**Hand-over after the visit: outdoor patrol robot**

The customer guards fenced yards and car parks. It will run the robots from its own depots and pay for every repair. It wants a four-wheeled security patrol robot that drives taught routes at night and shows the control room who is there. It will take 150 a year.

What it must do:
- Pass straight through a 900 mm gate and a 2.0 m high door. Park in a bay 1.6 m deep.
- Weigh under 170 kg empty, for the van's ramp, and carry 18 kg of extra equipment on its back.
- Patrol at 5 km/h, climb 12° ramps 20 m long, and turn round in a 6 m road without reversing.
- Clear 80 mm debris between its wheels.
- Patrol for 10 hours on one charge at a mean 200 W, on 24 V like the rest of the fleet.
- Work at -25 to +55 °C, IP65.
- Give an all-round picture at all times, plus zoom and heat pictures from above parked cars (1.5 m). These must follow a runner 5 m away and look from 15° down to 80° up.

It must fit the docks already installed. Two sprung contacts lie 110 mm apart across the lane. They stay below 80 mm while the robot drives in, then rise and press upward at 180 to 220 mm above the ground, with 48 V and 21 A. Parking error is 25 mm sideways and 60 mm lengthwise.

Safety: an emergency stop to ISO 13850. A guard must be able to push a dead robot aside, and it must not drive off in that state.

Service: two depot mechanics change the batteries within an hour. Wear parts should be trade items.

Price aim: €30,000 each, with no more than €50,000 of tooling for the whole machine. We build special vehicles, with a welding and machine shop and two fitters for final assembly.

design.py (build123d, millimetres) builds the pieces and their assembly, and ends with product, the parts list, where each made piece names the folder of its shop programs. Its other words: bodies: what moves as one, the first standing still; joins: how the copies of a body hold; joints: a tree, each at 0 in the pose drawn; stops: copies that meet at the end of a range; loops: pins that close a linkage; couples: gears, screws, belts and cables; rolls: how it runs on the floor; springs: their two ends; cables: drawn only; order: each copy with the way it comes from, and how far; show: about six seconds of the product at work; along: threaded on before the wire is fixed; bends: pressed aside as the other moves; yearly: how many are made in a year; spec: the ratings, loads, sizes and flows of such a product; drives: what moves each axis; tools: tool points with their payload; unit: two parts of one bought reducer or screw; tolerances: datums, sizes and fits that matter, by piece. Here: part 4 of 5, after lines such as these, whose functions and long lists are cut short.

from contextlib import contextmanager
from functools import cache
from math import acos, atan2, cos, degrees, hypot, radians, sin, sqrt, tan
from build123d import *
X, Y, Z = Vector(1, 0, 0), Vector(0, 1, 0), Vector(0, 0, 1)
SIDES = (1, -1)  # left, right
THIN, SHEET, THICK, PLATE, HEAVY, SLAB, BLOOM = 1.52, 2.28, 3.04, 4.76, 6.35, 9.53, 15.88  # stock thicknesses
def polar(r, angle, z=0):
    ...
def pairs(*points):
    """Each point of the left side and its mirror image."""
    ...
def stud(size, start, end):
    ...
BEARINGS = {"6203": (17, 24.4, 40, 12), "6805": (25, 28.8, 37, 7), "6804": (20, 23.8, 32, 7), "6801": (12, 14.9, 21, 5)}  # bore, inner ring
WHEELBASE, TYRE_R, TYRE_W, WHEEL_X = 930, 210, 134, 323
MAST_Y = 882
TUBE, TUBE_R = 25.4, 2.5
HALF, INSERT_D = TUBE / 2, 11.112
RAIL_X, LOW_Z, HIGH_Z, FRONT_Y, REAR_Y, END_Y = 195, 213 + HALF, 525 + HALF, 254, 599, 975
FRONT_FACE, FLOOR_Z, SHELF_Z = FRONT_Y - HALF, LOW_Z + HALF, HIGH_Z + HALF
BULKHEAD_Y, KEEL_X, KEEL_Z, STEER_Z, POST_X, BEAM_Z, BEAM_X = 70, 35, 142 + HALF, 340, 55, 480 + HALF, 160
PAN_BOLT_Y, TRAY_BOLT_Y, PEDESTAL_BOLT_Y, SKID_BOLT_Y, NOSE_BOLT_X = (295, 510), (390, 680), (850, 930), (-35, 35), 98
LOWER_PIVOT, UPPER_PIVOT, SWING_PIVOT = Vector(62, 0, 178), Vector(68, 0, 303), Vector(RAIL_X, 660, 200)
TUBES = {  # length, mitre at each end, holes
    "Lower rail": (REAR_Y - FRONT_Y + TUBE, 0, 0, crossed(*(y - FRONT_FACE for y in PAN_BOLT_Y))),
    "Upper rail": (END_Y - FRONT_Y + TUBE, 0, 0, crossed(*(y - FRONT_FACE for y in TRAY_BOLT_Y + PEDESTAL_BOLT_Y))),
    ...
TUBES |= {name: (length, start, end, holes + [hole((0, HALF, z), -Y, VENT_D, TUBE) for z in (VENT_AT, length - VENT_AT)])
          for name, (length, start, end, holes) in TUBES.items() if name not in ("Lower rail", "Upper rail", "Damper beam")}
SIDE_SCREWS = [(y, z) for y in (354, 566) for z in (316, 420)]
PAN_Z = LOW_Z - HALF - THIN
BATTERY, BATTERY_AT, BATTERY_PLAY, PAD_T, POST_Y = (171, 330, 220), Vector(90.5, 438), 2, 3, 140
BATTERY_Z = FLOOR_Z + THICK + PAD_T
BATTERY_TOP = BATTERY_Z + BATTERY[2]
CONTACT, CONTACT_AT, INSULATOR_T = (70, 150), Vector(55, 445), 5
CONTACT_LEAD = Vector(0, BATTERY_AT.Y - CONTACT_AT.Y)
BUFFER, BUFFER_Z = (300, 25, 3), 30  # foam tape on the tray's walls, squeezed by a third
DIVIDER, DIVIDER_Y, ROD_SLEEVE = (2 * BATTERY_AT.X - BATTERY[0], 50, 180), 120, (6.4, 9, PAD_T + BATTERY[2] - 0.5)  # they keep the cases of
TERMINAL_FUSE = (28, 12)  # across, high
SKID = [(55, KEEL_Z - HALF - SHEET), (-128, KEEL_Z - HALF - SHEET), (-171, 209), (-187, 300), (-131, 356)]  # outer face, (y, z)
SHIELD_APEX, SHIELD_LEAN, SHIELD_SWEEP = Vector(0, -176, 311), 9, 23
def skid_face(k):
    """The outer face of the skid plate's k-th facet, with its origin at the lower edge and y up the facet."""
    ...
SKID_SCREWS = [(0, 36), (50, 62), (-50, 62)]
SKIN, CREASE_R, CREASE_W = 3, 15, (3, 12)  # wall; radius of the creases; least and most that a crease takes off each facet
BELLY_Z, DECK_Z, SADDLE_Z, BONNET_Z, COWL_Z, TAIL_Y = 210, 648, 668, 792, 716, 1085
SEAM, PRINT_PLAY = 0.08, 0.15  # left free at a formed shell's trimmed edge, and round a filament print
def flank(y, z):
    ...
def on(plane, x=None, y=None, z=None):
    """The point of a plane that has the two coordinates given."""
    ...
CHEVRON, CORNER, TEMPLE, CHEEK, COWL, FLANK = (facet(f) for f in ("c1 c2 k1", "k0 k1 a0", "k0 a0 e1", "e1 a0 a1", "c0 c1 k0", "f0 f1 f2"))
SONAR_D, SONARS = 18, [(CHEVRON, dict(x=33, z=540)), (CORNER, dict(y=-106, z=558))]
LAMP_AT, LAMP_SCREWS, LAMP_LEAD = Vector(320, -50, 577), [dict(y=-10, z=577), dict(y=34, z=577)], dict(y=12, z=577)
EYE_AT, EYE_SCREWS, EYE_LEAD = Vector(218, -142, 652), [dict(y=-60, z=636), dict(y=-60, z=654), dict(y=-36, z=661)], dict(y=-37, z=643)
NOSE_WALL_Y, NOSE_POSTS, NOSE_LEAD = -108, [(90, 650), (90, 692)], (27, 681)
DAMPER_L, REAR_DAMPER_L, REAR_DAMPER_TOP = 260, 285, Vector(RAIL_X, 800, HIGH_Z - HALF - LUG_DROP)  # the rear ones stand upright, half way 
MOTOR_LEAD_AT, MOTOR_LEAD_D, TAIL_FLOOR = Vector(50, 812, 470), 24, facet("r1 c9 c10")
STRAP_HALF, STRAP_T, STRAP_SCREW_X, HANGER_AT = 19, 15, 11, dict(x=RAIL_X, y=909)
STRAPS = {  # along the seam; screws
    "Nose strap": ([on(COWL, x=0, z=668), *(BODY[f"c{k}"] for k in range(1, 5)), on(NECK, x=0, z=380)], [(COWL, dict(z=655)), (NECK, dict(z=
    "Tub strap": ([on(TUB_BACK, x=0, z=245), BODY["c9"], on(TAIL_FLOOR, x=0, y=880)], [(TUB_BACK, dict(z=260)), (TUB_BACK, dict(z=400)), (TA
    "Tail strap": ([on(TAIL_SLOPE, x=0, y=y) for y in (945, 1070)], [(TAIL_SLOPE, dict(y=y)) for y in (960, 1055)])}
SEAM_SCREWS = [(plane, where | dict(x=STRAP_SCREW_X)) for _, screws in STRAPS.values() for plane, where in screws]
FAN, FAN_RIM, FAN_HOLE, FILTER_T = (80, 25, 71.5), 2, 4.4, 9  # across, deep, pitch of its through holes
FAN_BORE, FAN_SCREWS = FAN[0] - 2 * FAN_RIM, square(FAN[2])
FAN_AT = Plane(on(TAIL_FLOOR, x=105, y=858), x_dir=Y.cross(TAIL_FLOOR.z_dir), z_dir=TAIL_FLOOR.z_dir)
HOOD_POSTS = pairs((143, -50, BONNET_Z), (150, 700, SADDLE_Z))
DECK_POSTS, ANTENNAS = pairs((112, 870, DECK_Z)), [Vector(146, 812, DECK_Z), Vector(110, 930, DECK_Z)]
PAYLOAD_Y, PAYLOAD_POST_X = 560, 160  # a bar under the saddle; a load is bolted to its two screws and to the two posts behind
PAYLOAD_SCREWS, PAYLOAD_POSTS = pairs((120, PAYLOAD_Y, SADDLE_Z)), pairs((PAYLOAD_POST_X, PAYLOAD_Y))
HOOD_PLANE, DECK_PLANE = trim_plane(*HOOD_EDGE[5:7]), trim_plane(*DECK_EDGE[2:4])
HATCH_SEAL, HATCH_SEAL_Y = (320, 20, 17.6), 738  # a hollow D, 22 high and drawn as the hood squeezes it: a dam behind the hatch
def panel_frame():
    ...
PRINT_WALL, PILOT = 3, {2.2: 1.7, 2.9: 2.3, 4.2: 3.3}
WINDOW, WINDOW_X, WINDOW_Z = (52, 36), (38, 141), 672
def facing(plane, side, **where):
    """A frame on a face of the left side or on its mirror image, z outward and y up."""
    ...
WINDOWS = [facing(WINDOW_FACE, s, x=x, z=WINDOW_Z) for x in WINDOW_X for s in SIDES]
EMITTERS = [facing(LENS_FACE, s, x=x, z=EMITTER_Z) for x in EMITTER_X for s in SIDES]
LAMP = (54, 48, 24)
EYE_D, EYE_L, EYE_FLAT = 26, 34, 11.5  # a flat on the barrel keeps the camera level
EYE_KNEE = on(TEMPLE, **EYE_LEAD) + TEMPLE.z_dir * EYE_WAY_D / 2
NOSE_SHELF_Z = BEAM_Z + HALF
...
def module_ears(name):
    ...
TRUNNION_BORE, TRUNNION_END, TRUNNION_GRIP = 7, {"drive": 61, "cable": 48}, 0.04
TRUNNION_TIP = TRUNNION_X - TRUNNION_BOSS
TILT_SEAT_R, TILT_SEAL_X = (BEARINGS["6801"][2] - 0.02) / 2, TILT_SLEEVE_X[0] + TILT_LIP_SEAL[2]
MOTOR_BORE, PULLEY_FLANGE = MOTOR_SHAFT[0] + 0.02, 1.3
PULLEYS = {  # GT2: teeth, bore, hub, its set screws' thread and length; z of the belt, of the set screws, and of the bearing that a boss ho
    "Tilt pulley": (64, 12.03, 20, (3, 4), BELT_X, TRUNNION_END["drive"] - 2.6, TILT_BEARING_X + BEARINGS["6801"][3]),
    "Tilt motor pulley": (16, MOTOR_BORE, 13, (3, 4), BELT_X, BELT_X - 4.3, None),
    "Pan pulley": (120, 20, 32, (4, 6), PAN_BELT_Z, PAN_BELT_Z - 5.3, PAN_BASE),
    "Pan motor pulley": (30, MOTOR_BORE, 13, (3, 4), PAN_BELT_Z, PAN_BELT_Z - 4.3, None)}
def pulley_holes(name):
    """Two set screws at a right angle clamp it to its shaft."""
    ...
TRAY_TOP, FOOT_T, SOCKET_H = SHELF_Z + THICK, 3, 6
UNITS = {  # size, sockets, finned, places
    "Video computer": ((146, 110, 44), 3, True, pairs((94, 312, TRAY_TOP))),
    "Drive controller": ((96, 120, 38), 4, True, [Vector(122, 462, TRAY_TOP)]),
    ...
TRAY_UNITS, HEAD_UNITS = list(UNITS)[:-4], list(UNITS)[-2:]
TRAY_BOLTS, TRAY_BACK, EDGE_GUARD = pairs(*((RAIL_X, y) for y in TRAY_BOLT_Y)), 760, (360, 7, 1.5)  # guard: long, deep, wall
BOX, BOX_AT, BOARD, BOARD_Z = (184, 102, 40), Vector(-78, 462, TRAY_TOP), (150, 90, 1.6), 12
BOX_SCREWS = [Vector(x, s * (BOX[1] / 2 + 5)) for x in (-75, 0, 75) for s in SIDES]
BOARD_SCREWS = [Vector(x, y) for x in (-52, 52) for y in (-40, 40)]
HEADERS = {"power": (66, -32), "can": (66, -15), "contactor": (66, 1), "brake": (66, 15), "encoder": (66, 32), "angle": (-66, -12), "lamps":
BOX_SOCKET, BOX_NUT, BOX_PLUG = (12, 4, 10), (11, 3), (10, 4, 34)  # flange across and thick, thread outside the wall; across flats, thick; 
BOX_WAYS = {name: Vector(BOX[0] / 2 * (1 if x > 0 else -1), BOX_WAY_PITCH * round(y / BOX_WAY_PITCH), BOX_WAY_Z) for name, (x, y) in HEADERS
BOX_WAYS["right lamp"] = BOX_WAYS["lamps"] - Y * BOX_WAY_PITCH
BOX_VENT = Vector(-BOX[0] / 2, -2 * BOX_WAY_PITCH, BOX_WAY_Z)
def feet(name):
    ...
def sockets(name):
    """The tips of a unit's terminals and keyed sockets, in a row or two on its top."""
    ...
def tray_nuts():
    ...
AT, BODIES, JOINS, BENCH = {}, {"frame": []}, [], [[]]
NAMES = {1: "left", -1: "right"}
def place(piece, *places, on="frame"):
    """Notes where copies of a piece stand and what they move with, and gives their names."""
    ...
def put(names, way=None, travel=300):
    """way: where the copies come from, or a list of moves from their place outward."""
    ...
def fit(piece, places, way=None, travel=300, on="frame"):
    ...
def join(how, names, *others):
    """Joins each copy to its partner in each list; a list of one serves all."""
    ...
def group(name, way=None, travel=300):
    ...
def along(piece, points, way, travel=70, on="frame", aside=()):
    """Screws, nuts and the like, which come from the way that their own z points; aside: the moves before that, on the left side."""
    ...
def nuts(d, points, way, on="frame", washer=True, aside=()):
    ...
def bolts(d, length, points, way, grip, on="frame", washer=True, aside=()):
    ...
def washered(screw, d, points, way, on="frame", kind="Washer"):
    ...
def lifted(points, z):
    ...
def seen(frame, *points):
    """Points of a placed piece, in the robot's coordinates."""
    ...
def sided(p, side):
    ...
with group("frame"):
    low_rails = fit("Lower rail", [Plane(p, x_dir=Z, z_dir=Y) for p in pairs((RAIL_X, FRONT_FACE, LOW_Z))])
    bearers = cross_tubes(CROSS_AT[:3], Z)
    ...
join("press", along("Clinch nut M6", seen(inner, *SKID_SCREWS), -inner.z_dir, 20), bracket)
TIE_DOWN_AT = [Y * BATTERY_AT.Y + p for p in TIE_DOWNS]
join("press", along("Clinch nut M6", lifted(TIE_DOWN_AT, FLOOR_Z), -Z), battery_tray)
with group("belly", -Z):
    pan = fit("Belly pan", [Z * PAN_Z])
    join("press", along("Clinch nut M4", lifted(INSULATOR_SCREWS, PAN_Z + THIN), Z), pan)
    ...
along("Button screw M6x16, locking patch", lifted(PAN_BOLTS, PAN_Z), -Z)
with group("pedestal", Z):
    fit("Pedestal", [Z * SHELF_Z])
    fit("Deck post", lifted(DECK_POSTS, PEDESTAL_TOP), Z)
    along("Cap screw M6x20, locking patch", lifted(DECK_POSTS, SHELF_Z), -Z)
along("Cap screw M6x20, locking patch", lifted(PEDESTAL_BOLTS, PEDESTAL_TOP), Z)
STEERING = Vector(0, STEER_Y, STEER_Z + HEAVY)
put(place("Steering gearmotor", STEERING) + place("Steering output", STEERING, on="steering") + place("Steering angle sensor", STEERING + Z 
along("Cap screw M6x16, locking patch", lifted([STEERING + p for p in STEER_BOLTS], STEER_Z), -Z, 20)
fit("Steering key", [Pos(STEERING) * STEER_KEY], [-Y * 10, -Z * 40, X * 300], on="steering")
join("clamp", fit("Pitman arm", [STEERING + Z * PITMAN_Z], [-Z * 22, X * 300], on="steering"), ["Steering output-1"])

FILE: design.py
along("Cap screw M8x35, thread lock", [STEERING + Vector(PITMAN_HALF, PINCH_Y, PITMAN_Z + BLOOM / 2)], X, on="steering")


def rod_end(d, at, on, ball_on):
    """A rod end with its lock nut, screwed in along its shank; the ball stands upright."""
    centre, way, name = at.position, Plane(at).x_dir, f"Rod end M{d}"
    with group(f"{name.lower()} {len(AT.get(name, [])) + 1}", way, 50):
        put(place(name, at, on=on) + place(name + " ball", centre, on=ball_on))
        fit(f"Thin nut M{d}", [Plane(centre - way * ROD_ENDS[d][4], z_dir=way)], -way, 40, on)


def pivot_bushes(at, tube, length, on):
    for end in SIDES:
        way = Plane(at).y_dir * end
        join("press", along("Pivot bush", [at.position + way * length / 2], way, 20, on), tube)


def wishbone_pivot(at, tube, on):
    pivot_bushes(at, tube, PIVOT_TUBE_L, on)
    fit("Pivot shaft", [at * Rot(90, 0, 0)], Y, 160)


def pivot_shims(at, axis, length, way):
    fit("Pivot shim", [Plane(at + axis * end * length / 2, z_dir=axis * end) for end in SIDES], way, 60)


def foot_bush(at, pin, lug, on, name):
    join("press", along("Damper bush", [at], pin, 20, on), lug)
    along("Damper sleeve", [at], pin, 20, f"{name} damper tube")


def pivot_screws(at):
    pivot_shims(at.position, Y, PIVOT_SHAFT_L, Plane(at).x_dir)
    for end in SIDES:
        washered("Cap screw M8x20, thread lock", 8, [at.position + Y * end * (BULKHEAD_Y + HEAVY)], Y * end)


def damper(kind, name, top, foot, pin, aside=()):
    """Comes up along its own axis; a bolt takes its top eye."""
    at = Plane(top, x_dir=pin, z_dir=foot - top)
    rod_, tube = place(f"{kind} rod", at, on=f"{name} damper rod"), place(f"{kind} tube", at, on=f"{name} damper tube")
    spring = place(f"{kind} spring", at.offset(COIL_OVERS[kind][1]), on=f"{name} damper rod")
    eye = place(f"{kind} eye bush", Plane(top, z_dir=pin), on=f"{name} damper rod") + place(f"{kind} eye sleeve", Plane(top, z_dir=pin))
    rubber = place(f"{kind} bump stop", at, on=f"{name} damper rod")
    with group(f"{name} damper", at.z_dir, 330):
        put(rod_ + tube + spring + eye + rubber)
        for end in SIDES:
            along("Damper shim", [top + pin * end * EYE_SLEEVE_L / 2], pin * end, 30)  # grease holds it until the bolt is in
    bolts(10, 50, [top + pin * (HALF + PLATE)], pin, TUBE + 2 * PLATE, aside=aside)
    return dict(kind=kind, name=name, at=at, top=top, foot=foot, pin=pin, rod=rod_[0], tube=tube[0], spring=spring[0], rubber=rubber)


def fork_bolt(unit):
    bolts(10, 35, [unit["foot"] + unit["pin"] * FORK_W / 2], unit["pin"], FORK_W, f"{unit['name']} damper tube", washer=False)


def wheel_frame(side, y):
    return Plane((side * WHEEL_X, y, TYRE_R), x_dir=Z, z_dir=X * side)


DAMPERS = []
for s, name in NAMES.items():
    turn, out = Rot(0, 0, 90 - 90 * s), X * s
    lower, upper = (turn * at for at in ARM_FRAMES)
    knuckle, kingpin, hub = f"{name} knuckle", Vector(s * KINGPIN_X, 0, TYRE_R), wheel_frame(s, 0)

    with group(body := f"{name} upper arm", out):
        tube = fit("Pivot tube", [upper * Rot(90, 0, 0)], on=body)
        hoop = join("weld", fit("Arm hoop", [upper], Plane(upper).x_dir, 40, body), tube)
        join("weld", fit("Arm boss", [upper * Plane((HOOP_X, 0, 0), x_dir=Z, z_dir=X).location], Plane(upper).x_dir, 40, body), hoop)
        wishbone_pivot(upper, tube, body)
        rod_end(10, upper * Pos(UPPER_ARM.length, 0, 0), body, knuckle)
    pivot_screws(upper)

    DAMPERS.append(damper("Damper", f"{name} front", sided(DAMPER_TOP, s), sided(DAMPER_FOOT, s), -Y) | {"arm": f"{name} lower arm"})

    with group(body := f"{name} lower arm", -Z):
        tube = fit("Pivot tube", [lower * Rot(90, 0, 0)], on=body)
        legs = [lower * Plane(Y * k * LEG_Y, x_dir=polar(1, -k * (90 + LEG_SPLAY)), z_dir=polar(1, -k * LEG_SPLAY)).location for k in SIDES]
        legs = join("weld", fit("Arm leg", legs, Plane(lower).x_dir, 40, body), tube)
        join("weld", fit("Arm block", [lower * Pos(BLOCK_X + BLOCK / 2, 0, 0) * Rot(90, 0, 0)], Plane(lower).x_dir, 40, body), legs[:1], legs[1:])
        bridge = join("weld", fit("Arm bridge", [lower * Pos(ARM_EYE.X, 0, LEG_D / 2)], Z, 40, body), legs[:1], legs[1:])
        lug = join("weld", fit("Arm lug", [lower * Pos(ARM_EYE) * Rot(90, 0, 0)], Z, 40, body), bridge)
        foot_bush(sided(DAMPER_FOOT, s), Y, lug, body, f"{name} front")
        wishbone_pivot(lower, tube, body)
        rod_end(16, lower * Pos(LOWER_ARM.length, 0, 0), body, knuckle)
    pivot_screws(lower)
    fork_bolt(DAMPERS[-1])

    with group(knuckle, out):
        fit("Knuckle", [kingpin], on=knuckle)
        fit("Stub axle", [Plane(kingpin, z_dir=out)], out, 80, knuckle)
        nuts(12, [kingpin - out * KNUCKLE[0] / 2], -out, knuckle)
        fit("Steering arm", [Pos(kingpin + Z * (KNUCKLE_SEAT + HEAVY / 2)) * Rot(0, 90 - 90 * s, 0)], Z, 40, knuckle)
    along("Cap screw M10x55, thread lock", lifted([kingpin], UPPER_BALL_Z + BALL_HALF), Z, on=knuckle)
    along("Ball washer", lifted([kingpin], LOWER_BALL_Z - LOWER_BALL_HALF), -Z, on=knuckle)
    along("Cap screw M10x65, thread lock", lifted([kingpin], LOWER_BALL_Z - LOWER_BALL_HALF - BALL_WASHER[2]), -Z, on=knuckle)

    inner, outer = (sided(ball, s) for ball in TIE_BALLS)
    lean, down = turn * Rot(0, TIE_SLOPE, 0), (outer - inner).normalized()
    with group(body := f"{name} tie rod", [-Z * (TIE_RISE + 6), out * 400]):
        fit("Tie rod", [Plane(inner + down * ROD_END_SEAT, z_dir=down)], on=body)
        rod_end(10, Pos(inner) * lean * Rot(0, 0, 180), body, "steering")
        rod_end(10, Pos(outer) * lean, body, knuckle)
    along("Cap screw M10x45, thread lock", [inner - Z * BALL_HALF], -Z, 50, "steering", [-X * TIE_IN, -Z * 300])
    bolts(10, 55, [outer + Z * (BALL_HALF + HEAVY)], Z, 2 * BALL_HALF + HEAVY, knuckle, aside=[X * 400])

    with group(body := f"{name} front wheel", out, 120):
        shell_ = fit("Front hub", [hub], on=body)
        for z, way in zip(HUB_SEATS, (-out, out)):
            rings = place("Hub bearing outer ring", hub.offset(z), on=body) + place("Hub bearing inner ring", hub.offset(z), on=knuckle)
            join("press", put(rings, way, 60)[:1], shell_)
            if z == HUB_SEATS[0]:
                fit("Bearing spacer", [hub.offset(z + BEARINGS["6203"][3])], out, 70, knuckle)
    nuts(12, seen(hub, Z * NUT_SEAT), out, knuckle)
    join("press", fit("Hub cap", [hub.offset(HUB_OUT - CAP_L)], out, 30, body), shell_)

with group("nose shelf", Z):
    nose_shelf = fit("Nose shelf", [Pos()])
    navigator_feet = [NAVIGATOR_AT + p for p in feet("Navigation computer")]
    join("press", along("Clinch nut M4", lifted(navigator_feet, NOSE_SHELF_Z), -Z), nose_shelf)
    fit("Navigation computer", UNITS["Navigation computer"][3], Z)
    along("Button screw M4x10, locking patch", lifted(navigator_feet, NAVIGATOR_AT.Z + FOOT_T), Z)
    fit("Bonnet post", lifted(HOOD_POSTS[:2], NAVIGATOR_AT.Z), Z)
    with group("stereo bar", Z):
        bar = fit("Stereo bar", [STEREO_AT])
        join("weld", fit("Stereo leg", lifted(STEREO_LEGS, NAVIGATOR_AT.Z), -Z), bar)
        for s, at in zip(SIDES, [STEREO_PLATE.offset(THICK / 2)] * 2):
            join("weld", fit("Stereo plate", [Plane(sided(at.origin, s), x_dir=sided(at.x_dir, s), z_dir=sided(at.z_dir, s) * s)], X * s), bar)
    along("Button screw M6x16, locking patch", lifted(HOOD_POSTS[:2] + STEREO_LEGS, NOSE_SHELF_Z), -Z)
    fit("GNSS receiver", UNITS["GNSS receiver"][3], Z)
    along("Tapping screw 4.2x13", [STEREO_AT + p + Z * (HALF + FOOT_T) for p in feet("GNSS receiver")], Z)
along("Button screw M6x16, locking patch", pairs((NOSE_BOLT_X, 0, NAVIGATOR_AT.Z)), Z)

# ---------------------------------------------------------------- lower body and nose
def body_screws(screw, side, places, inside=0):
    """Each from outside, or from inside and through what lies behind the wall."""
    for plane, where in places:
        at = facing(plane, side, **where)
        along(screw, [at.offset(-inside).origin], -at.z_dir if inside else at.z_dir, 20)


halves = []
for s, name in NAMES.items():
    title, out = name.title(), X * s
    with group(f"{name} body half", out, 450):
        halves += fit(f"{title} body", [Pos()])
        with group(f"{name} lamp housing", out, 120):
            housing, front = fit(f"{title} lamp housing", [Pos()]), Plane(sided(LAMP_AT, s), x_dir=X, z_dir=-Y)
            lenses = place("Lamp lens", *(front.location * at for at in GridLocations(26, 22, 2, 2).local_locations))
            lamp = join("glue", put(place("Lamp", front) + lenses, -Y, 40)[:1], housing)
            join("glue", lenses, lamp)
        body_screws("Tapping screw 4.2x13", s, [(CHEEK, where) for where in LAMP_SCREWS], SKIN)
        fan = Plane(sided(FAN_AT.origin, s), x_dir=sided(FAN_AT.x_dir, s), z_dir=sided(FAN_AT.z_dir, s))
        fit("Fan", [fan.offset(-SKIN).reverse()], -out, 200)
        fit("Fan filter", [fan], fan.z_dir, 30)
        bolts(4, 45, seen(fan.offset(FILTER_T), *FAN_SCREWS), fan.z_dir, FILTER_T + SKIN + FAN[1])
        if s > 0:
            for strap in STRAPS:
                fit(strap, [Pos()], -out, 60)
            body_screws("Tapping screw 4.2x13", s, SEAM_SCREWS)
        seat = on(TAIL_FLOOR.offset(0.3), x=MOTOR_LEAD_AT.X, y=MOTOR_LEAD_AT.Y)
        join("snap", along("Body grommet", [sided(seat, s)], sided(TAIL_FLOOR.z_dir, s), 20), halves[-1:])
        for plane, where in SONARS:
            join("glue", along("Ultrasonic sensor", [sided(on(plane, **where), s)], sided(plane.z_dir, s), 30), halves[-1:])
    body_screws("Tapping screw 4.2x13", s, SEAM_SCREWS * (s < 0))
    washered("Button screw M6x16, locking patch", 6, [sided(on(TAIL_FLOOR, **HANGER_AT), s)], sided(TAIL_FLOOR.z_dir, s))
    with group(f"{name} camera pod", out, 120):
        pod = fit(f"{title} camera pod", [Pos()])
        join("glue", fit("Stereo camera", [Plane(sided(EYE_AT, s), x_dir=X, z_dir=-Y)], -Y, 70), pod)
    body_screws("Tapping screw 4.2x16", s, [(TEMPLE, where) for where in EYE_SCREWS], SKIN + SEAM + THICK)
    flat, normal = panel_frame(), sided(FLANK.z_dir, s)
    seats = [sided(Vector(flank(*p)), s) for p in SIDE_SCREWS]
    with group(f"{name} side panel", out, 60):
        panel = fit(f"{title} side panel", [Plane(sided(flat.origin, s), x_dir=sided(flat.x_dir, s) * s, z_dir=normal)])
        join("press", along("Insert M4", seats, -normal, 20), panel)
    washered("Button screw M4x10, locking patch", 4, [p - normal * (SKIN + SHEET) for p in seats], -normal)

with group("sensor panel", -Y, 150):
    panel = fit("Sensor panel", [Pos()])
    for at in WINDOWS:
        join("glue", fit("Range sensor", [at], at.z_dir, 30), panel)
    for s, plane in zip(SIDES, EMITTERS):
        join("glue", fit("Emitter", [at.offset(-4) for at in EMITTERS[s < 0::2]], plane.z_dir, 30), panel)
along("Tapping screw 4.2x16", pairs(*((x, NOSE_WALL_Y + THICK, z) for x, z in NOSE_POSTS)), Y, 30)

with group("skid plate", -Y):
    skid = fit("Skid plate", [Pos()])
    join("weld", fit("Shield", [Pos(SHIELD_APEX) * Rot(SHIELD_LEAN, 0, 0)], Z, 100), skid)
along("Button screw M6x12, locking patch", seen(skid_face(1), *SKID_SCREWS), skid_face(1).z_dir, 30)
along("Button screw M6x16, locking patch", pairs(*((KEEL_X, y, SKID[0][1]) for y in SKID_BOLT_Y)), -Z)

# ---------------------------------------------------------------- rear suspension, drive and wheels
DAMPERS += [damper("Rear damper", f"{name} rear", sided(REAR_DAMPER_TOP, s), sided(REAR_DAMPER_FOOT, s), X * s, [-Y * 80, Z * 400]) | {"arm": "swing arm"} for s, name in NAMES.items()]
TRANSAXLE, REAR_WHEELS = Plane(AXLE, x_dir=Y, z_dir=X), {s: f"{name} rear wheel" for s, name in NAMES.items()}
with group(body := "swing arm", -Z, 400):
    torque_tube, saddles = fit("Swing tube", [Plane((0, *SWING_TUBE_AT), z_dir=X)], on=body), []
    for s in SIDES:
        plate = join("weld", fit("Swing plate", [Plane.YZ.offset(s * RAIL_X)], X * s, 60, body), torque_tube)
        pivot = Pos(sided(SWING_PIVOT, s)) * Rot(0, 0, 90)
        eye = join("weld", fit("Swing eye", [pivot * Rot(90, 0, 0)], X * s, 40, body), plate)
        saddles += join("weld", fit("Axle saddle", [Plane(AXLE + X * s * RAIL_X, x_dir=X, z_dir=-Y)], Y, 40, body), plate)
        pivot_bushes(pivot, eye, SWING_EYE_L, body)
        along("Swing sleeve", [pivot.position], X * s, 40)
        foot_bush(sided(REAR_DAMPER_FOOT, s), X * s, plate, body, f"{NAMES[s]} rear")
    case = place("Transaxle case", TRANSAXLE, on=body)
    parts = [name for piece in ("Motor stator", "Brake coil", "Brake release switch", "Brake plate", "Motor encoder") for name in place(piece, TRANSAXLE.location * Pos(MOTOR_AT), on=body)]
    parts += [name for piece in ("Motor rotor", "Brake disc") for name in place(piece, TRANSAXLE.location * Pos(MOTOR_AT), on="drive rotor")]
    parts += place("Brake release lever", TRANSAXLE.location * Pos(MOTOR_AT), on="brake release")
    parts += place("Layshaft", TRANSAXLE.location * Pos(LAY_AT), on="layshaft") + place("Differential", TRANSAXLE, on=REAR_WHEELS[1])
    parts += place("Axle bearing", *(TRANSAXLE.offset(z) for z in AXLE_BEARINGS), on=body)
    parts += place("Axle seal", *(Plane(AXLE + X * s * (TUBE_END - 7), z_dir=X * s) for s in SIDES), on=body)
    parts += [place(f"{name.title()} half shaft", wheel_frame(s, WHEELBASE), on=REAR_WHEELS[s])[0] for s, name in NAMES.items()]
    put(case + parts, Y, 200)
    join("clamp", saddles + fit("Axle clamp", [Plane(p, x_dir=X, z_dir=Y) for p in pairs(AXLE + X * RAIL_X)], Y, 60, body), case)
    along("Cap screw M8x50", pairs(*(AXLE + Vector(RAIL_X, CLAMP_GAP / 2 + CLAMP[2], k * CLAMP_BOLT) for k in SIDES)), Y, on=body)
    for s, wheel in REAR_WHEELS.items():
        hub = wheel_frame(s, WHEELBASE)
        along("Washer M20", seen(hub, Z * SHOULDER), X * s, 80, wheel)
        fit("Key", [hub.location * Pos(KEYWAY_TO - 0.3, 0, 4)], Z, 20, wheel)
        shell_ = fit("Rear hub", [hub], X * s, 80, wheel)
        along("Hub washer", seen(hub, Z * NUT_SEAT), X * s, 30, wheel)
        nuts(12, seen(hub, Z * (NUT_SEAT + HUB_WASHER[2])), X * s, wheel, washer=False)
        join("press", fit("Hub cap", [hub.offset(HUB_OUT - CAP_L)], X * s, 30, wheel), shell_)
for s, unit in zip(SIDES, DAMPERS[2:]):
    pivot_shims(sided(SWING_PIVOT, s), X, SLEEVE_L, -Z)
    bolts(8, 50, [sided(SWING_PIVOT + X * (HALF + HEAVY), s)], X * s, TUBE + 2 * HEAVY)
    fork_bolt(unit)

for y, end in ((0, "front"), (WHEELBASE, "rear")):
    for s, name in NAMES.items():
        hub, body = wheel_frame(s, y), f"{name} {end} wheel"
        put(place("Rim", hub, on=body) + place("Tyre", hub, on=body), X * s, 200)
        along("Cap screw M8x25, locking patch", seen(hub.offset(PAD_TOP), *WHEEL_BOLTS), X * s, 40, body)

# ---------------------------------------------------------------- batteries and electrics
STRAP_TOP = BATTERY_TOP + SHEET
pad = fit("Battery pad", [Vector(0, BATTERY_AT.Y, FLOOR_Z + THICK)], Z, 400)
for way, half in ((X, BATTERY_AT.X + BATTERY[0] / 2), (Y, BATTERY[1] / 2)):
    walls = [Plane(Y * BATTERY_AT.Y + Z * (FLOOR_Z + BUFFER_Z) + way * s * (half + BATTERY_PLAY), x_dir=Z.cross(way), z_dir=way * -s) for s in SIDES]
    join("glue", fit("Battery buffer", walls, Z, 400), battery_tray)
join("glue", fit("Battery divider", [Plane((0, BATTERY_AT.Y + s * DIVIDER_Y, BATTERY_Z + DIVIDER[2] / 2), x_dir=Y, z_dir=X) for s in SIDES], Z, 400), pad)
batteries = fit("Battery", lifted(pairs(BATTERY_AT), BATTERY_Z), Z, 400)
PLUS_POST = BATTERY_AT + Vector(0, POST_Y, BATTERY_TOP + 18)
join("clamp", along("Terminal fuse", [PLUS_POST], Z), batteries[:1])
along("Rod sleeve", lifted(TIE_DOWN_AT, FLOOR_Z + THICK), Z, 350)
fit("Battery strap", lifted(TIE_DOWN_AT, BATTERY_TOP), Z, 200)
along("Threaded rod M6x250", lifted(TIE_DOWN_AT, FLOOR_Z + 242), Z, 350)  # set in the tray's nuts with high-strength thread lock, cured before the lock nuts go on
nuts(6, lifted(TIE_DOWN_AT, STRAP_TOP), Z)

BOX_SIDES = {s: [Plane(BOX_AT + p, z_dir=X * s) for p in BOX_WAYS.values() if s * p.X > 0] for s in SIDES}
with group("electronics", Z):
    tray = fit("Electronics tray", [Z * SHELF_Z])
    join("press", along("Clinch nut M4", lifted(tray_nuts(), SHELF_Z), -Z), tray)
    join("glue", fit("Edge guard", [Vector(0, TRAY_BACK, SHELF_Z)], Y, 20), tray)
    for name in TRAY_UNITS:
        fit(name, UNITS[name][3], Z, 80)
    along("Button screw M4x10, locking patch", lifted(tray_nuts()[:-len(BOX_SCREWS)], TRAY_TOP + FOOT_T), Z)
    with group("control box", Z, 80):
        box = fit("Control box", [BOX_AT])
        join("snap", along("Box vent", [BOX_AT + BOX_VENT], -X, 20), box)
        for s, ways in BOX_SIDES.items():
            fit("Box socket", ways, X * -s, 20)
            fit("Box socket nut", ways, X * s, 20)
        fit("Controller board", [BOX_AT + Z * BOARD_Z], Z, 80)
        along("Tapping screw 2.9x9.5", [BOX_AT + p + Z * (BOARD_Z + BOARD[2]) for p in BOARD_SCREWS], Z)
    join("glue", fit("Box gasket", [BOX_AT + Z * BOX[2]], Z, 80), box)
    fit("Control box cover", [cover := BOX_AT + Z * (BOX[2] + GASKET_FITTED)], Z, 80)
    along("Cap screw M4x50, locking patch", [cover + p + Z * SHEET for p in BOX_SCREWS], Z)
    fit("Saddle post", lifted(HOOD_POSTS[2:], TRAY_TOP), Z)
    fit("Payload post", lifted(PAYLOAD_POSTS, TRAY_TOP), Z)
    along("Button screw M6x16, locking patch", lifted(HOOD_POSTS[2:] + PAYLOAD_POSTS, SHELF_Z), -Z)
    fit("Payload bar", [Vector(0, PAYLOAD_Y, PAYLOAD_BAR_Z)], Z)
    along("Countersunk screw M6x20, locking patch", lifted(PAYLOAD_POSTS, SADDLE_Z - SKIN), Z)
along("Button screw M6x16, locking patch", lifted(TRAY_BOLTS, TRAY_TOP), Z)
for s, ways in BOX_SIDES.items():
    fit("Box plug", ways, [X * s * 12, Z * 150])

# ---------------------------------------------------------------- tail, mast and deck
with group("tail panel", Y, 200):
    panel = fit("Tail panel", [Pos()])
    join("glue", along("Ultrasonic sensor", TAIL_SONARS, Y), panel)
    for piece, at in zip(("Stop button", "Key switch"), TAIL_SWITCHES):
        along(piece, [at], Y)
    along("Switch nut", [p - Y * TAIL_WALL for p in TAIL_SWITCHES], -Y, 50)
    fit("Battery isolator", [Plane(ISOLATOR_AT, x_dir=X, z_dir=Y)], -Y, 70)
    along("Switch nut", [ISOLATOR_AT], Y, 40)
    join("glue", fit("Tail seal", [Vector(0, TAIL_Y - 1 - TAIL_SEAL[1] / 2, LEDGE_Z)], Z, 20), panel)
washered("Cap screw M6x20, locking patch", 6, lifted(TAIL_SCREWS, PEDESTAL_TOP + TONGUE_T), Z)

with group("lower mast", Z, 100):
    flange = fit("Mast flange", [MAST + Z * PEDESTAL_TOP])
    mast = join("weld", fit("Lower mast", [MAST + Z * MAST_FOOT], Z), flange)
washered("Cap screw M8x20, thread lock", 8, lifted([MAST + p for p in FOOT_BOLTS], MAST_FOOT), Z)

with group("deck", Z, 700):
    deck = fit("Deck", [DECK_PLANE])
    with group("mast collar", Z, 40):  # it slides down the mast with the deck
        collar = fit("Mast collar", [MAST + Z * DECK_Z])
        fit("Collar seal", [MAST + Z * (DECK_Z + COLLAR_SEAL_Z)], Z, 60)
    join("glue", collar + fit("Hatch seal", [Vector(0, HATCH_SEAL_Y, DECK_Z)], Z, 40), deck)
    along("Antenna", ANTENNAS, Z)
    along("Thin nut M12", [p - Z * SKIN for p in ANTENNAS], -Z)
washered("Button screw M6x16, locking patch", 6, DECK_POSTS, Z, kind="Nylon washer")

join("snap", along("Mast grommet", [MAST + Vector(0, MAST_D / 2, POD_LEAD_Z)], Y, 20), mast)
with group("mast pod", Y, 100):
    pod, button = fit("Mast pod", [MAST]), MAST + POD_BUTTON
    join("glue", fit("Intercom", [Plane(MAST + POD_SPEAKER - POD_FACE.z_dir * PRINT_WALL, z_dir=POD_FACE.z_dir)], -POD_FACE.z_dir, 100), pod)
    along("Call button", [button], POD_FACE.z_dir)
    along("Switch nut", [button - POD_FACE.z_dir * PRINT_WALL], -POD_FACE.z_dir, 28)
along("Tapping screw 4.2x13", [MAST + Vector(0, POD_SEAT, z) for z in POD_SCREW_Z], Y)

with group("upper mast", Z, 100):
    sleeve = fit("Upper mast", [MAST + Z * MAST_STEP])
    join("weld", fit("Mast cap", [MAST + Z * (MAST_TOP - SLAB)], Z, 40), sleeve)
for way, z in LAP_SCREWS:
    along("Tapping screw 4.2x13", [MAST + way * SLEEVE_D / 2 + Z * z], way)

# ---------------------------------------------------------------- head and pan-tilt camera
HEAD, CAMERA = Pos(MAST + Z * HEAD_Z), Pos(MAST + Z * TILT_Z)


def in_head(points, z):
    return seen(HEAD, *lifted(points, z))


fit("Head seal", [MAST + Z * (MAST_TOP - HEAD_GROOVE[1] / 2)], Z, 20)
with group("head shell", Z, 100):
    head = fit("Head shell", [HEAD])
    with group("head ring", Z, 260):
        head_ring = fit("Head ring", in_head([(0, 0)], SKIN))
        fit("Head vent", in_head([HEAD_VENT_AT], SKIN + PLATE), Z, 20)
    join("press", fit("Head cable seal", in_head([(0, 0)], SKIN + PLATE), Z, 260), head_ring)
    for at in PORTS:
        bezel = join("glue", fit("Port bezel", [HEAD * at.location], at.z_dir, 20), head)
        join("glue", fit("Head window", [HEAD * at.offset(-PORT_DEPTH - WINDOW_T).location], at.z_dir, 20), bezel)
    for at in HEAD_LEDS:
        join("glue", fit("Emitter", [HEAD * at.location], at.z_dir, 20), head)
    join("glue", flange := fit("Lid flange", [HEAD], Z, 40), head)
along("Threaded rod M6x30, locking patch", in_head(HEAD_BOLTS, SKIN + PLATE + 11), Z, 260)
fit("Carrier post", in_head(HEAD_BOLTS, SKIN + PLATE), Z, 260)

with group("camera carrier", Z, 150):
    fit("Camera carrier", [HEAD])
    for at in CAMERA_SEATS:
        fit("Board camera", [HEAD * at.location], at.z_dir, 20)
        along("Tapping screw 2.2x6.5", seen(HEAD * at.offset(1.6).location, *CAMERA_SCREWS), at.z_dir, 30)
    fit("Head fan", [HEAD * Pos(0, 0, CARRIER_Z - HEAD_FAN[1]) * Rot(0, 0, 45)], -Z, 30)
    along("Tapping screw 4.2x19", in_head(HEAD_FAN_SCREWS, CARRIER_Z - HEAD_FAN[1]), -Z, 30)
washered("Button screw M6x16, locking patch", 6, in_head(HEAD_BOLTS, CARRIER_Z + CARRIER_WALL), Z)
for name in HEAD_UNITS:  # their sockets look up, where a hand reaches them while the lid is off
    fit(name, UNITS[name][3], Z, 140)
    along("Tapping screw 4.2x13", seen(AT[name][0], *lifted(feet(name), FOOT_T)), Z, 140)
join("glue", fit("Lid seal", in_head([(0, 0)], LIP_Z), Z, 20), flange)

PAN_MOTOR = HEAD * Plane(PAN_MOTOR_AT + Z * PAN_BASE, x_dir=X, z_dir=-Z).location
TILT_MOTOR, LENS = (CAMERA * at.location for at in (Plane(TILT_MOTOR_AT, x_dir=Y, z_dir=X), FACE))


def set_screws(name, at, on):
    _, bore, _, (thread, long), _, z, _ = PULLEYS[name]
    for h in pulley_holes(name):
        out = -Vector(h["along"])
        tip, top = seen(at, *(out * r + Z * z for r in (0, bore / 2 - 0.02 + long)))
        along(f"Set screw M{thread}x{long}, locking patch", [top], (top - tip).normalized(), 8, on)


def pulley(name, at, way, on):
    fit(name, [at], way, 40, on)
    set_screws(name, at, on)


def belt(name, at, on):
    BENCH[-1].append({"put": place(name, at, on=on), "in_place": "threaded"})  # a closed belt, slipped over its pulleys while slack


def pan_bearing(which, way):
    seat = in_head([(0, 0)], PAN_BEARINGS[which][1])
    return put(place(f"{which} pan bearing outer ring", *seat) + place(f"{which} pan bearing inner ring", *seat, on="pan"), way, 50)


with group("head lid", Z, 100):
    fit("Head lid", [HEAD])
    fit("Pan housing seal", in_head([(0, 0)], PAN_FLANGE_Z - SEAL_GROOVE / 2), Z, 20)
    with group("pan-tilt camera", Z, 100):
        with group("pan bearings"):  # a sleeve backs the upper inner ring while the spindle goes in; the lower bearing is pressed by both rings
            housing = fit("Pan housing", [HEAD])
            upper = pan_bearing("Upper", Z)
            join("press", fit("Pan lip seal", in_head([(0, 0)], LID_TOP - PAN_LIP_SEAL[2]), Z, 20), housing)
            spindle = fit("Pan spindle", [HEAD], Z, 90, "pan")
            for rings in (upper, pan_bearing("Lower", -Z)):
                join("press", rings, housing + spindle)
        join("press", fit("Spindle cable seal", in_head([(0, 0)], SPINDLE_TOP), Z, 20, "pan"), spindle)
        fit("Yoke base", seen(CAMERA, Z * BASE_Z), Z, 20, "pan")
        along("Button screw M3x6, locking patch", in_head(SPINDLE_SCREWS, SPINDLE_TOP + THIN), Z, 20, "pan")
        along("Washer M3", seen(CAMERA, *lifted(BASE_SCREWS, BASE_Z + THIN)), Z, 10, "pan")
        put(place("Tilt motor", TILT_MOTOR, on="pan") + place("Tilt motor rotor", TILT_MOTOR, on="tilt rotor"), -X, 80)
        along("Cap screw M2.5x5, locking patch", seen(TILT_MOTOR * Pos(0, 0, THIN), *motor_screws("tilt")), X, 30, "pan")
        pulley("Tilt motor pulley", TILT_MOTOR * Pos(0, 0, -TILT_MOTOR_AT.X), X, "tilt rotor")
        yoke = fit("Yoke", [CAMERA], Z, 60, "pan")
        with group("tilting camera", Z, 180):
            housing = fit("Camera housing", [CAMERA], on="tilt")
            for s, kind in zip(SIDES, TRUNNION_END):
                at, out = CAMERA * Plane((0, 0, 0), x_dir=Y, z_dir=X * s).location, X * s
                trunnion = join("press", fit(f"{kind.title()} trunnion", [at], out, 30, "tilt"), housing)
                with group(f"{kind} bearing", out, 30):
                    sleeve, seat = fit("Tilt bearing sleeve", [at], on="pan"), at * Pos(0, 0, TILT_BEARING_X)
                    join("press", along("Tilt lip seal", seen(at, Z * TILT_SEAL_X), -out, 20, "pan"), sleeve)
                    rings = put(place("Tilt bearing inner ring", seat, on="tilt") + place("Tilt bearing outer ring", seat, on="pan"), out, 20)
                    join("press", rings, trunnion + sleeve)
                    fit("Tilt sleeve seal", [at * Pos(0, 0, sum(TILT_GROOVE) / 2)], out, 20, "pan")
            join("press", fit("Cable bush", [at], -X, 30, "tilt") + along("Camera cable seal", seen(CAMERA, X * -TRUNNION_TIP), X, 20, "tilt"), trunnion)
            join("glue", fit("Face gasket", [LENS * Pos(0, 0, -FACE_T - GASKET_FITTED)], -Y, 10, "tilt"), housing)
            join("glue", fit("Desiccant", [CAMERA * Plane(DESICCANT_AT, x_dir=Y, z_dir=-X).location], [-X * 20, -Y * 120], on="tilt"), housing)
            with group("camera face", -Y, 100):
                face = fit("Camera face", [LENS], on="tilt")
                for name, (_, up, _, _) in MODULES.items():
                    join("glue", fit(f"{name.title()} window", [LENS * Pos(0, up, 0)], -Y, 10, "tilt"), face)
                    fit(f"{name.title()} camera", [LENS * Pos(0, up, 0)], Y, 30, "tilt")
                    along("Cap screw M2.5x6, locking patch", seen(LENS * Pos(0, up, -FACE_T - 2), *module_ears(name)), Y, 90, "tilt")
                join("glue", along("Emitter", seen(LENS, *FACE_LEDS), -Y, 20, "tilt"), face)
            washered("Button screw M3x12, locking patch", 3, seen(LENS * Pos(0, 0, -FACE_SEAT), *FACE_SCREWS), -Y, "tilt", "Nylon washer")
            pulley("Tilt pulley", CAMERA * Plane.YZ.location, X, "tilt")
        belt("Tilt belt", CAMERA * Plane(X * BELT_X, x_dir=(0, TILT_MOTOR_AT.Y, TILT_MOTOR_AT.Z), z_dir=X).location, "pan")
        along("Tapping screw 2.9x9.5", seen(CAMERA, *lifted(BASE_SCREWS, BASE_Z)), -Z, 30, "pan")  # with the cheeks open, the belt's tension can be felt
        for s in SIDES:
            join("glue", fit("Cheek gasket", [CAMERA * Pos(0, 0, -GASKET_FITTED) * Rot(0, 0, 90 - 90 * s)], Z, 80, "pan"), yoke)
            fit("Cheek cap", [CAMERA * Rot(0, 0, 90 - 90 * s)], Z, 80, "pan")
        along("Tapping screw 2.9x13", seen(CAMERA, *lifted(pairs(*CHEEK_SCREWS), -4)), -Z, 130, "pan")
    along("Button screw M3x10, locking patch", in_head(PAN_FLANGE_SCREWS, PAN_FLANGE_Z - LID_WALL), -Z)

    with group("pan motor", -Z, 50):
        plate = fit("Pan plate", in_head([(0, 0)], PAN_PLATE_Z))
        join("press", along("Clinch nut M3", in_head(BRIDGE_SCREWS, PAN_BASE), Z), plate)
        join("glue", along("Home sensor", in_head([HOME_AT], PAN_BASE), Z), plate)
        put(place("Pan motor", PAN_MOTOR) + place("Pan motor rotor", PAN_MOTOR, on="pan rotor"), Z, 40)
        along("Button screw M3x8, locking patch", seen(PAN_MOTOR * Pos(0, 0, THICK), *motor_screws("pan")), -Z)
        pulley("Pan motor pulley", HEAD * Pos(PAN_MOTOR_AT), -Z, "pan rotor")
    along("Button screw M3x10, locking patch", in_head(PAN_PLATE_SCREWS, PAN_PLATE_Z), -Z)
    with group("pan pulley", -Z, 50):
        wheel = fit("Pan pulley", [HEAD], on="pan")
        join("glue", along("Home magnet", in_head([HOME_AT], PAN_BELT_Z + BELT_W + PULLEY_FLANGE), Z, 20, "pan"), wheel)
    set_screws("Pan pulley", HEAD, "pan")
    belt("Pan belt", HEAD * Pos(0, 0, PAN_BELT_Z) * Rot(0, 0, 90), "frame")
    with group("slip ring", -Z, 50):
        fit("Slip ring bridge", at := in_head([(0, 0)], BRIDGE_Z))
        put(place("Slip ring rotor", *at, on="pan") + place("Slip ring stator", *at), -Z, 40)
        along("Tapping screw 2.9x6.5", in_head(SLIP_RING_SCREWS, BRIDGE_Z - 2.4), -Z, 40)
    along("Set screw M3x4, locking patch", in_head([(0, 0.05 - SPINDLE_BORE / 2 - 4)], ROTOR_SCREW_Z), -Y, 20, "pan")
    along("Button screw M3x8, locking patch", in_head(BRIDGE_SCREWS, PAN_PLATE_Z - THIN), -Z)
washered("Tapping screw 4.2x22", 4, in_head(LID_SCREWS, LID_SEAT), Z, kind="Nylon washer")

fit("Hood", [HOOD_PLANE], Z, 400)
washered("Button screw M6x16, locking patch", 6, HOOD_POSTS + PAYLOAD_SCREWS, Z, kind="Nylon washer")

# ---------------------------------------------------------------- harnesses
CABLES = []
RED, BLACK, GREY = "red rubber", "black rubber", "grey rubber"


def rounded(d, corners, on="frame"):
    """The points and directions of a cable that runs straight between rounded corners."""
    corners = [Vector(p) for p in corners]
    ways = [(b - a).normalized() for a, b in zip(corners, corners[1:])]
    points = [(corners[0], ways[0])]
    for k, (p, u, v) in enumerate(zip(corners[1:], ways, ways[1:]), 1):
        room = min((p - corners[k - 1]).length * (0.95 if k == 1 else 0.49), (corners[k + 1] - p).length * (0.95 if k == len(ways) - 1 else 0.49))
        reach = min(max(4 * d * tan(radians(u.get_angle(v)) / 2), 2 * d), room)
        points += [(p - u * reach, u), (p + v * reach, v)]
    return [[on, tuple(p), tuple(way)] for p, way in points + [(corners[-1], ways[-1])]]


def cable(d, finish, *corners, on="frame", then=()):
    CABLES.append({"d": d, "finish": finish, "through": rounded(d, corners, on) + list(then)})


def rise(p, z):
    return [p, Vector(p.X, p.Y, z)]


def fall(p, z):
    return rise(p, z)[::-1]


def hop(d, finish, a, b, z):
    cable(d, finish, *rise(a, z), *fall(b, z))


def behind_tray(x, low, high):
    return [Vector(x, TRAY_BACK + 12, z) for z in (low, high)]


def plugs(name, k=0):
    return seen(AT[name][k], *sockets(name))


def from_box(name, z):
    """From a plug on the control box, and up to z."""
    way = BOX_WAYS[name]
    out = X * way.X / abs(way.X)
    return [BOX_AT + way + out * BOX_PLUG[2], *rise(BOX_AT + way + out * (BOX_PLUG[2] + 15), z)]


drive, steer, relay, contactor, fuse, guard, charger, converter, router, navigator, gnss, hub, head_controller = (plugs(n) for n in list(UNITS)[1:])
video = [plugs("Video computer", k) for k in (0, 1)]
terminals = pairs(*(BATTERY_AT + Vector(0, k * POST_Y, BATTERY_TOP + 18) for k in (-1, 1)))
UNDER = 512  # the lane between the batteries and the tray

# Battery circuit
hop(7, RED, terminals[0], terminals[1], UNDER)
fused = PLUS_POST - Vector(TERMINAL_FUSE[0], 0, TERMINAL_FUSE[1]) / 2
studs = [[p, p - Y * 34, *rise(Vector(x, END_Y + 32, 570), UNDER + 4)] for x, p in zip((-20, -50), seen(AT["Battery isolator"][0], *lifted(ISOLATOR_STUDS, -ISOLATOR_L)))]
cable(7, RED, fused, Vector(30, fused.Y, fused.Z), *lifted([(30, fused.Y + 60), (30, END_Y - 30)], UNDER + 4), *studs[0][::-1])
cable(7, RED, *studs[1], *behind_tray(-30, UNDER + 4, 632), *fall(fuse[0], 632))
cable(7, BLACK, *rise(terminals[3], UNDER - 8), *behind_tray(8, UNDER - 8, 636), *fall(drive[0], 636))
hop(7, RED, fuse[1], contactor[0], 635)
hop(7, RED, contactor[1], drive[3], 635)
hop(7, RED, contactor[1], fuse[7], 640)
hop(4, RED, fuse[8], steer[0], 622)
for s, finish, socket_ in zip(SIDES, (RED, BLACK), charger):
    plate, riser = sided(CONTACT_AT + CONTACT_LEAD, s) + Z * (PAN_Z - INSULATOR_T), Vector(0, BATTERY_AT.Y + s * 6)
    cable(4, finish, *rise(plate, 224), *lifted([riser], 224), *lifted([riser], UNDER - 14), *behind_tray(-118 - s * 3, UNDER - 14, 630 + s * 3), *fall(socket_, 630 + s * 3))
hop(7, RED, charger[3], fuse[2], 638)
hop(7, BLACK, charger[2], drive[0], 644)
cable(3, GREY, *rise(terminals[3], UNDER + 8), *behind_tray(-80, UNDER + 8, 626), *fall(charger[5], 626))
hop(4, RED, fuse[3], guard[0], 612)
hop(4, RED, guard[1], fuse[4], 618)
hop(4, RED, converter[0], fuse[5], 624)
for minus, z in ((converter[1], 628), (steer[1], 620), (guard[2], 626), (fuse[9], 616)):
    hop(4, BLACK, minus, drive[0], z)
cable(4, RED, *from_box("power", 615), *fall(fuse[6], 615))
for name, way in BOX_WAYS.items():  # the sockets' own leads, to the board's headers
    pad = BOX_AT + Vector(*HEADERS.get(name, HEADERS["lamps"]), BOARD_Z + BOARD[2])
    back = BOX_AT + way - X * way.X / abs(way.X) * (PRINT_WALL + BOX_SOCKET[1])
    cable(2, GREY, *rise(pad, back.Z), back)
for s, at, supply in zip(SIDES, AT["Fan"], (converter[2], charger[4])):
    lead = seen(at, Z * FAN[1])[0]
    cable(3, BLACK, *rise(lead, UNDER), *behind_tray(s * 70, UNDER, 622), *fall(supply, 622))

# Drives, brake, encoders and stop loop
motor_front = lambda x, r: Vector(x, AXLE.Y + MOTOR_AT.X - r, AXLE.Z + MOTOR_AT.Y)
LOOP_Y, LOOP_TOP = 755, 388  # the leads hang in an open loop between the swing arm and the body
release = seen(TRANSAXLE, MOTOR_AT + RELEASE_SWITCH_AT + Vector(0, -RELEASE_SWITCH[1], RELEASE_SWITCH[2]) / 2)[0]
for d, lead, x, z, end in ((9, [motor_front(MOTOR_LEAD_AT.X, MOTOR_D / 2)], MOTOR_LEAD_AT.X, 634, fall(drive[2], 634)),
                           (4, [motor_front(130, 44)], 5 - MOTOR_LEAD_AT.X, 618, from_box("brake", 618)[::-1]),
                           (4, [motor_front(158, 24)], -MOTOR_LEAD_AT.X, 623, from_box("encoder", 623)[::-1]),
                           (4, rise(release, AXLE.Z + 32), -5 - MOTOR_LEAD_AT.X, 628, fall(relay[4], 628))):
    last, low = lead[-1], AXLE.Z + MOTOR_AT.Y - 16 * (x < 0)
    across = [(last.X, 790, last.Z), (x, 790, low)] * (x < 0)
    loop_ = [["frame", (x, LOOP_Y - 26, (low + LOOP_TOP) / 2 - 4), tuple(Z)]]
    cable(d, BLACK, *lead, *across, (x, LOOP_Y + 15, low), on="swing arm",
          then=loop_ + rounded(d, [(x, LOOP_Y + 15, LOOP_TOP), (x, MOTOR_LEAD_AT.Y, LOOP_TOP + 12), (x, MOTOR_LEAD_AT.Y, UNDER), *behind_tray(x, UNDER, z), *end]))
cable(3, GREY, *from_box("contactor", 622), *fall(contactor[2], 622))
cable(3, GREY, *from_box("can", 612), *fall(drive[1], 612))
cable(3, GREY, *rise(drive[1], 626), (20, 200, 626), *fall(navigator[5], 626))
hop(3, GREY, drive[1], steer[3], 616)
cable(4, BLACK, *rise(steer[2], 612), (44, 215, 612), *fall(STEERING + CAN_AT + Vector(0, -50, 30), 612))
cable(3, GREY, *from_box("angle", 608), (-219, 222, 608), *fall(STEERING + Z * (GEARMOTOR_H + 18), 608))
cable(3, RED, *from_box("stop", 630), *fall(relay[1], 630))
hop(3, RED, relay[2], contactor[2], 626)
hop(3, RED, relay[3], drive[1], 622)
hop(3, RED, guard[2], relay[0], 634)  # the key switch's reset contact, branched from its cable
for back, x, port, z in ((STOP_AT - Y * 40, 136, relay[0], 624), (KEY_AT - Y * 26, -80, guard[2], 606)):
    cable(4, RED, back, back - Y * 50, (x, 965, z), (x, 790, z), *fall(port, z))

# Computers, radio and nose
for load, z in ((video[0][0], 632), (video[1][0], 636), (router[0], 612)):
    hop(4, BLACK, converter[2], load, z)
for port, load, z in ((router[1], video[1][1], 640), (router[3], video[0][1], 636)):
    hop(5, GREY, port, load, z)
hop(4, BLACK, converter[2], navigator[3], 640)
hop(5, GREY, router[2], navigator[5], 646)
hop(3, BLACK, gnss[0], navigator[4], 664)
for antenna, port in zip(ANTENNAS, (router[6], router[5])):
    cable(3, BLACK, *rise(antenna - Z * 14, 612), (antenna.X - 20, 795, 612), *fall(port, 612))
for s in SIDES:
    mine = navigator[::s][:3]
    back = sided(TAIL_SONARS[0] - Y * 16, s)
    cable(3, BLACK, back, back - Y * 60, *(sided(Vector(x, y, 592), s) for x, y in ((150, 975), (212, 800), (230, 540), (230, 215))), (s * 30, 90, 600), *fall(mine[2], 600))
    lead = on(CHEEK, **LAMP_LEAD)
    knee = lead + CHEEK.z_dir * ((LAMP_AT.X - 14 - lead.X) / CHEEK.z_dir.X)
    inside = [Vector(knee.X, LAMP_AT.Y + LAMP[2], knee.Z), knee, lead - CHEEK.z_dir * 40, Vector(190, 120, 616)]
    cable(3, BLACK, *(sided(p, s) for p in inside), (-212, 230, 616), *from_box("lamps" if s > 0 else "right lamp", 616)[::-1])
    lead = on(TEMPLE, **EYE_LEAD)
    cable(2.5, BLACK, *(sided(p, s) for p in (EYE_AT + Y * EYE_L, EYE_KNEE, lead - TEMPLE.z_dir * 28, Vector(150, -8, 625))), *fall(mine[0], 625))
    for (plane, where), port in zip(SONARS, mine[1::-1]):
        back = sided(on(plane, **where) - plane.z_dir * 16, s)
        cable(3, BLACK, back, *rise(back - sided(plane.z_dir, s) * 24, 590), *fall(port, 590))
    near, far = (at.offset(-7) for at in WINDOWS[s < 0::2])
    cable(3, BLACK, near.origin + near.x_dir * s * (WINDOW[0] / 2 - 3), far.origin - far.x_dir * s * (WINDOW[0] / 2 - 3))
    back = near.offset(-6.5).origin
    cable(3, BLACK, back, back - near.z_dir * 50, *fall(mine[2], 680))
    backs = [at.offset(-12) for at in EMITTERS[s < 0::2]]
    for a, b in zip(backs, backs[1:]):
        cable(2, BLACK, a.origin, a.offset(-9).origin, b.offset(-9).origin, b.origin)
    cable(2, BLACK, backs[0].origin, backs[0].offset(-28).origin, (s * NOSE_LEAD[0], -212, NOSE_LEAD[1] + 4), (s * NOSE_LEAD[0], -150, NOSE_LEAD[1] + 4), *fall(mine[2], NOSE_LEAD[1] + 4))

# Mast and head
HUB_LANE = HEAD_Z + 157


def service_loop(z, port, *lead):
    """Once round the slip ring: slack enough to lift the lid off and reach the plug."""
    start = degrees(atan2(lead[-1].Y - MAST_Y, lead[-1].X))
    return [*lead[:-1], *rise(lead[-1], HEAD_Z + z), *in_head([polar(36, start + 60 * k) for k in range(1, 6)], z), *fall(port, HEAD_Z + z)]


for (shift, d), source, port, z in zip(HEAD_LEADS, (router[4], converter[2]), (hub[11], hub[9]), (606, 616)):
    cable(d, GREY, *rise(source, z), *behind_tray(shift.X - 10, UNDER - 12, z)[::-1], *lifted([MAST + shift], UNDER - 12), *lifted([MAST + shift], HEAD_Z + 30),
          *lifted([MAST + HUB_WAY + shift], HEAD_Z + 75), *lifted([MAST + HUB_WAY + shift], HUB_LANE + 12), *fall(port, HUB_LANE + 12))
pod_out, riser = POD_FACE.z_dir, MAST + Y * 18
speaker, button = MAST + POD_SPEAKER - pod_out * (PRINT_WALL + 11) - POD_FACE.y_dir * 10, MAST + POD_BUTTON - pod_out * 26
for k, ends in zip(SIDES, ([*fall(speaker, POD_LEAD_Z)], [MAST + Vector(0, 67, POD_LEAD_Z), button - pod_out * 19, button])):
    cable(2.5, GREY, *rise(video[1][2], 628), *behind_tray(k * 3 - 20, UNDER - 18, 628)[::-1], *lifted([riser + X * k * 3], UNDER - 18), *lifted([riser + X * k * 3], POD_LEAD_Z), *ends)
for at, port in zip(CAMERA_SEATS, (5, 6, 13, 7, 0, 1, 3)):
    back, knee = seen(HEAD, at.offset(-5).origin, at.offset(-20).origin)
    cable(2, BLACK, back, *rise(knee, HUB_LANE), *fall(hub[port], HUB_LANE))
hop(3, GREY, hub[4], head_controller[3], HUB_LANE + 3)
fan_lead = polar(HEAD_FAN[0] / 2, 225) + polar(12, 315)
cable(2, BLACK, *in_head([fan_lead], CARRIER_Z - HEAD_FAN[1] / 2), *rise(in_head([FAN_WAY], CARRIER_Z - HEAD_FAN[1] / 2 - 3)[0], HUB_LANE), *fall(head_controller[2], HUB_LANE))
backs = [seen(HEAD, at.offset(-8).origin, at.offset(-17).origin) for at in HEAD_LEDS]
for a, b in zip(backs, backs[1:]):
    cable(2, BLACK, *a, *b[::-1])
cable(2, BLACK, backs[0][0], *rise(seen(HEAD, HEAD_LEDS[0].offset(-56).origin)[0], HUB_LANE), *fall(head_controller[4], HUB_LANE))
cable(3, BLACK, *service_loop(180, head_controller[5], *in_head([(21, 42), (46, 42)], 254)))
cable(2, BLACK, *service_loop(175, head_controller[1], *rise(in_head([HOME_AT], PAN_BASE + 6)[0], HEAD_Z + 258), *in_head([(-20, -48)], 258)))
stator_end = in_head([(0, 6), (-6, 0)], BRIDGE_Z - SLIP_RING_L)
cable(3, BLACK, *service_loop(162, hub[10], stator_end[0]))
cable(2, BLACK, *service_loop(166, head_controller[0], stator_end[1]))
ring_top, floor = HEAD_Z + BRIDGE_Z + 18 - TILT_Z, BASE_Z + 13
motor_back = TILT_MOTOR_AT - X * (STEPPERS["tilt"][1] + TILT_ENCODER[1])
motor_lead, video_lead = (p.Y for p, _ in SPINDLE_LEADS)
cable(2, BLACK, *seen(CAMERA, (0, motor_lead, ring_top), (0, motor_lead, floor), (-38, motor_lead, floor), motor_back - X * 17, motor_back), on="pan")
zoom_back, thermal_back = (FACE.origin + Vector(0, long, up) for _, up, _, long in MODULES.values())
cable(3, BLACK, *seen(CAMERA, (0, video_lead, ring_top), (0, video_lead, floor), (-59, 0, floor), (-59, 0, 0), (-46, 0, 0)), on="pan",
      then=rounded(3, seen(CAMERA, (-22, 0, 0), (-6, 0, 0), (-6, 42, 0), zoom_back + Vector(-6, 20, 0), zoom_back - X * 6), "tilt"))
cable(2, BLACK, *seen(CAMERA, zoom_back + X * 8, zoom_back + Vector(8, 14, 0), (8, zoom_back.Y + 14, thermal_back.Z), thermal_back + X * 8), on="tilt")
for p in seen(FACE.offset(-8), *FACE_LEDS):
    cable(2, BLACK, *seen(CAMERA, p, *rise(Vector(0.7 * p.X, p.Y + 18, p.Z), zoom_back.Z - MODULES["zoom"][2] / 2)), on="tilt")

# ================================================================ pieces
ALLOY, SHEET_ALLOY, STEEL = "aluminium 6061-T6", "aluminium 5052-H32", "mild steel S235"
WHITE, BLACK_PAINT, ANODISED, ZINC = "#e9e9e7 paint", "#161616 paint", "dark grey anodised", "zinc steel"

MADE = {
    (ALLOY, ANODISED): [*TUBES, "Frame insert", "Steering plate", "Bulkhead", "Damper lug", "Pivot lug", "Skid stay", "Lock stop", "Shelf gusset", "Tail hanger", "Pan spindle"],
    (SHEET_ALLOY, ANODISED): ["Battery tray", "Left side shelf", "Right side shelf", "Skid bracket", "Belly pan"],
    (SHEET_ALLOY, "aluminium"): ["Battery strap", "Nose shelf", "Electronics tray", "Control box cover", "Pan plate", "Slip ring bridge", "Yoke base"],
    (ALLOY, "aluminium"): ["Pedestal", *POSTS, "Payload bar", "Stereo bar", "Stereo leg", "Stereo plate", "Carrier post", "Pan housing", "Head ring"],
    (ALLOY, "anodised aluminium"): ["Front hub", "Rear hub", "Hub cap", "Axle clamp", "Drive trunnion", "Cable trunnion", "Tilt bearing sleeve"],
    (ALLOY, WHITE): ["Mast flange", "Lower mast", "Upper mast", "Mast cap", "Camera face"],
    ("aluminium A356", WHITE): ["Camera housing"],
    (ALLOY, BLACK_PAINT): ["Tie rod"],
    ("aluminium 7075-T6", "anodised aluminium"): ["Knuckle"],
    (STEEL, BLACK_PAINT): ["Pivot tube", "Arm hoop", "Arm boss", "Arm leg", "Arm block", "Arm bridge", "Arm lug", "Skid plate", "Shield", "Swing tube", "Swing plate", "Swing eye", "Axle saddle"],
    ("structural steel S355", "blackened steel"): ["Steering arm", "Pitman arm"],
    ("alloy steel 42CrMo4", ZINC): ["Stub axle"],
    ("stainless steel 303", "stainless steel"): ["Pivot shaft", "Swing sleeve", "Damper sleeve", "Bearing spacer"],
    ("acetal (POM)", "black plastic"): ["Insulator"],
    ("copper", "nickel"): ["Charging plate"],
    ("rubber EPDM", "black rubber"): ["Battery pad", "Battery divider"],
    ("foam", "black rubber"): ["Box gasket", "Face gasket", "Cheek gasket", "Lid seal"],  # closed-cell EPDM
    ("acrylic", "clear"): ["Head window"],
    ("ASA", "#e9e9e7 plastic"): ["Hood", "Deck", "Left body", "Right body", "Left side panel", "Right side panel", "Head shell", "Port bezel", "Lid flange"],
    ("ASA", WHITE): ["Sensor panel", "Left lamp housing", "Right lamp housing", "Tail panel", "Mast pod"],
    ("ASA", "black plastic"): ["Camera carrier"],
    ("PA12", "grey plastic"): ["Control box", *STRAPS],
    ("PA12", WHITE): ["Left camera pod", "Right camera pod", "Mast collar", "Head lid", "Yoke", "Cheek cap"],
    ("FR4", "green plastic"): ["Controller board"],
}
CATALOGUE = {"Cap screw": "ISO4762", "Button screw": "ISO7380", "Countersunk screw": "ISO10642", "Set screw": "ISO4026", "Tapping screw": "TAPPING", "Threaded rod": "ROD", "Lock nut": "ISO10511",
             "Thin nut": "ISO4035", "Washer": "ISO7089", "Clinch nut": "CLINCH"}
PIECES = {name: {"folder": name.lower().replace(" ", "_"), "material": material, "finish": finish} for (material, finish), names in MADE.items() for name in names}
PIECES |= {name: {"bought": name.replace(kind, code).split(",")[0], "finish": ZINC} for name in AT for kind, code in CATALOGUE.items() if name.startswith(kind)}
PIECES |= {f"{use} bearing {side} ring": {"bought": f"BEARING {code}"} for use, code in (("Hub", "6203"), ("Upper pan", "6805"), ("Lower pan", "6804"), ("Tilt", "6801")) for side in ("inner", "outer")}
PIECES |= {"Insert M4": {"bought": "INSERT M4x4"}, "Home magnet": {"bought": "MAGNET 4x2"}}
PIECES |= {f"Nylon washer M{d}": {"bought": f"NYLON M{d}"} for d in (3, 4, 6)}  # they seal the screws that pass through a cover
O_RINGS = {"Collar seal": COLLAR_SEAL, "Head seal": HEAD_SEAL, "Pan housing seal": PAN_O_RING, "Tilt sleeve seal": TILT_O_RING}
PIECES |= {name: {"bought": "ORING {}x{}".format(*sizes)} for name, sizes in O_RINGS.items()}


def bought(unit, **parts):
    """A unit and its parts: material, finish, grams and threads."""
    for name, (material, finish, grams, *tapping) in parts.items():
        PIECES[name.replace("_", " ")] = {"bought": unit, "material": material, "finish": finish, "grams": grams} | ({"threads": tapping} if tapping else {})


def bush_thread(size, pitch, male, z0, z1):
    return {"male": male, "d": size, "pitch": pitch, "from": (0, 0, z0), "to": (0, 0, z1)}


HARD, CAST, PLASTIC, RUBBER = ("steel", "steel"), ("aluminium", "#2a2a2c paint"), ("PA6", "black plastic"), ("rubber EPDM", "black rubber")
SHAFT_END, SWITCH_THREAD = stud(12, Z * (NUT_SEAT - 1), Z * SHAFT_TIP), bush_thread(22, 1, True, 0, -14)
bought("wheel 145/75 R8, tubeless tyre on a cast five-spoke rim", Tyre=("rubber", "#1b1b1b rubber", 2300), Rim=("aluminium", "#c4c6c8 paint", 1150))
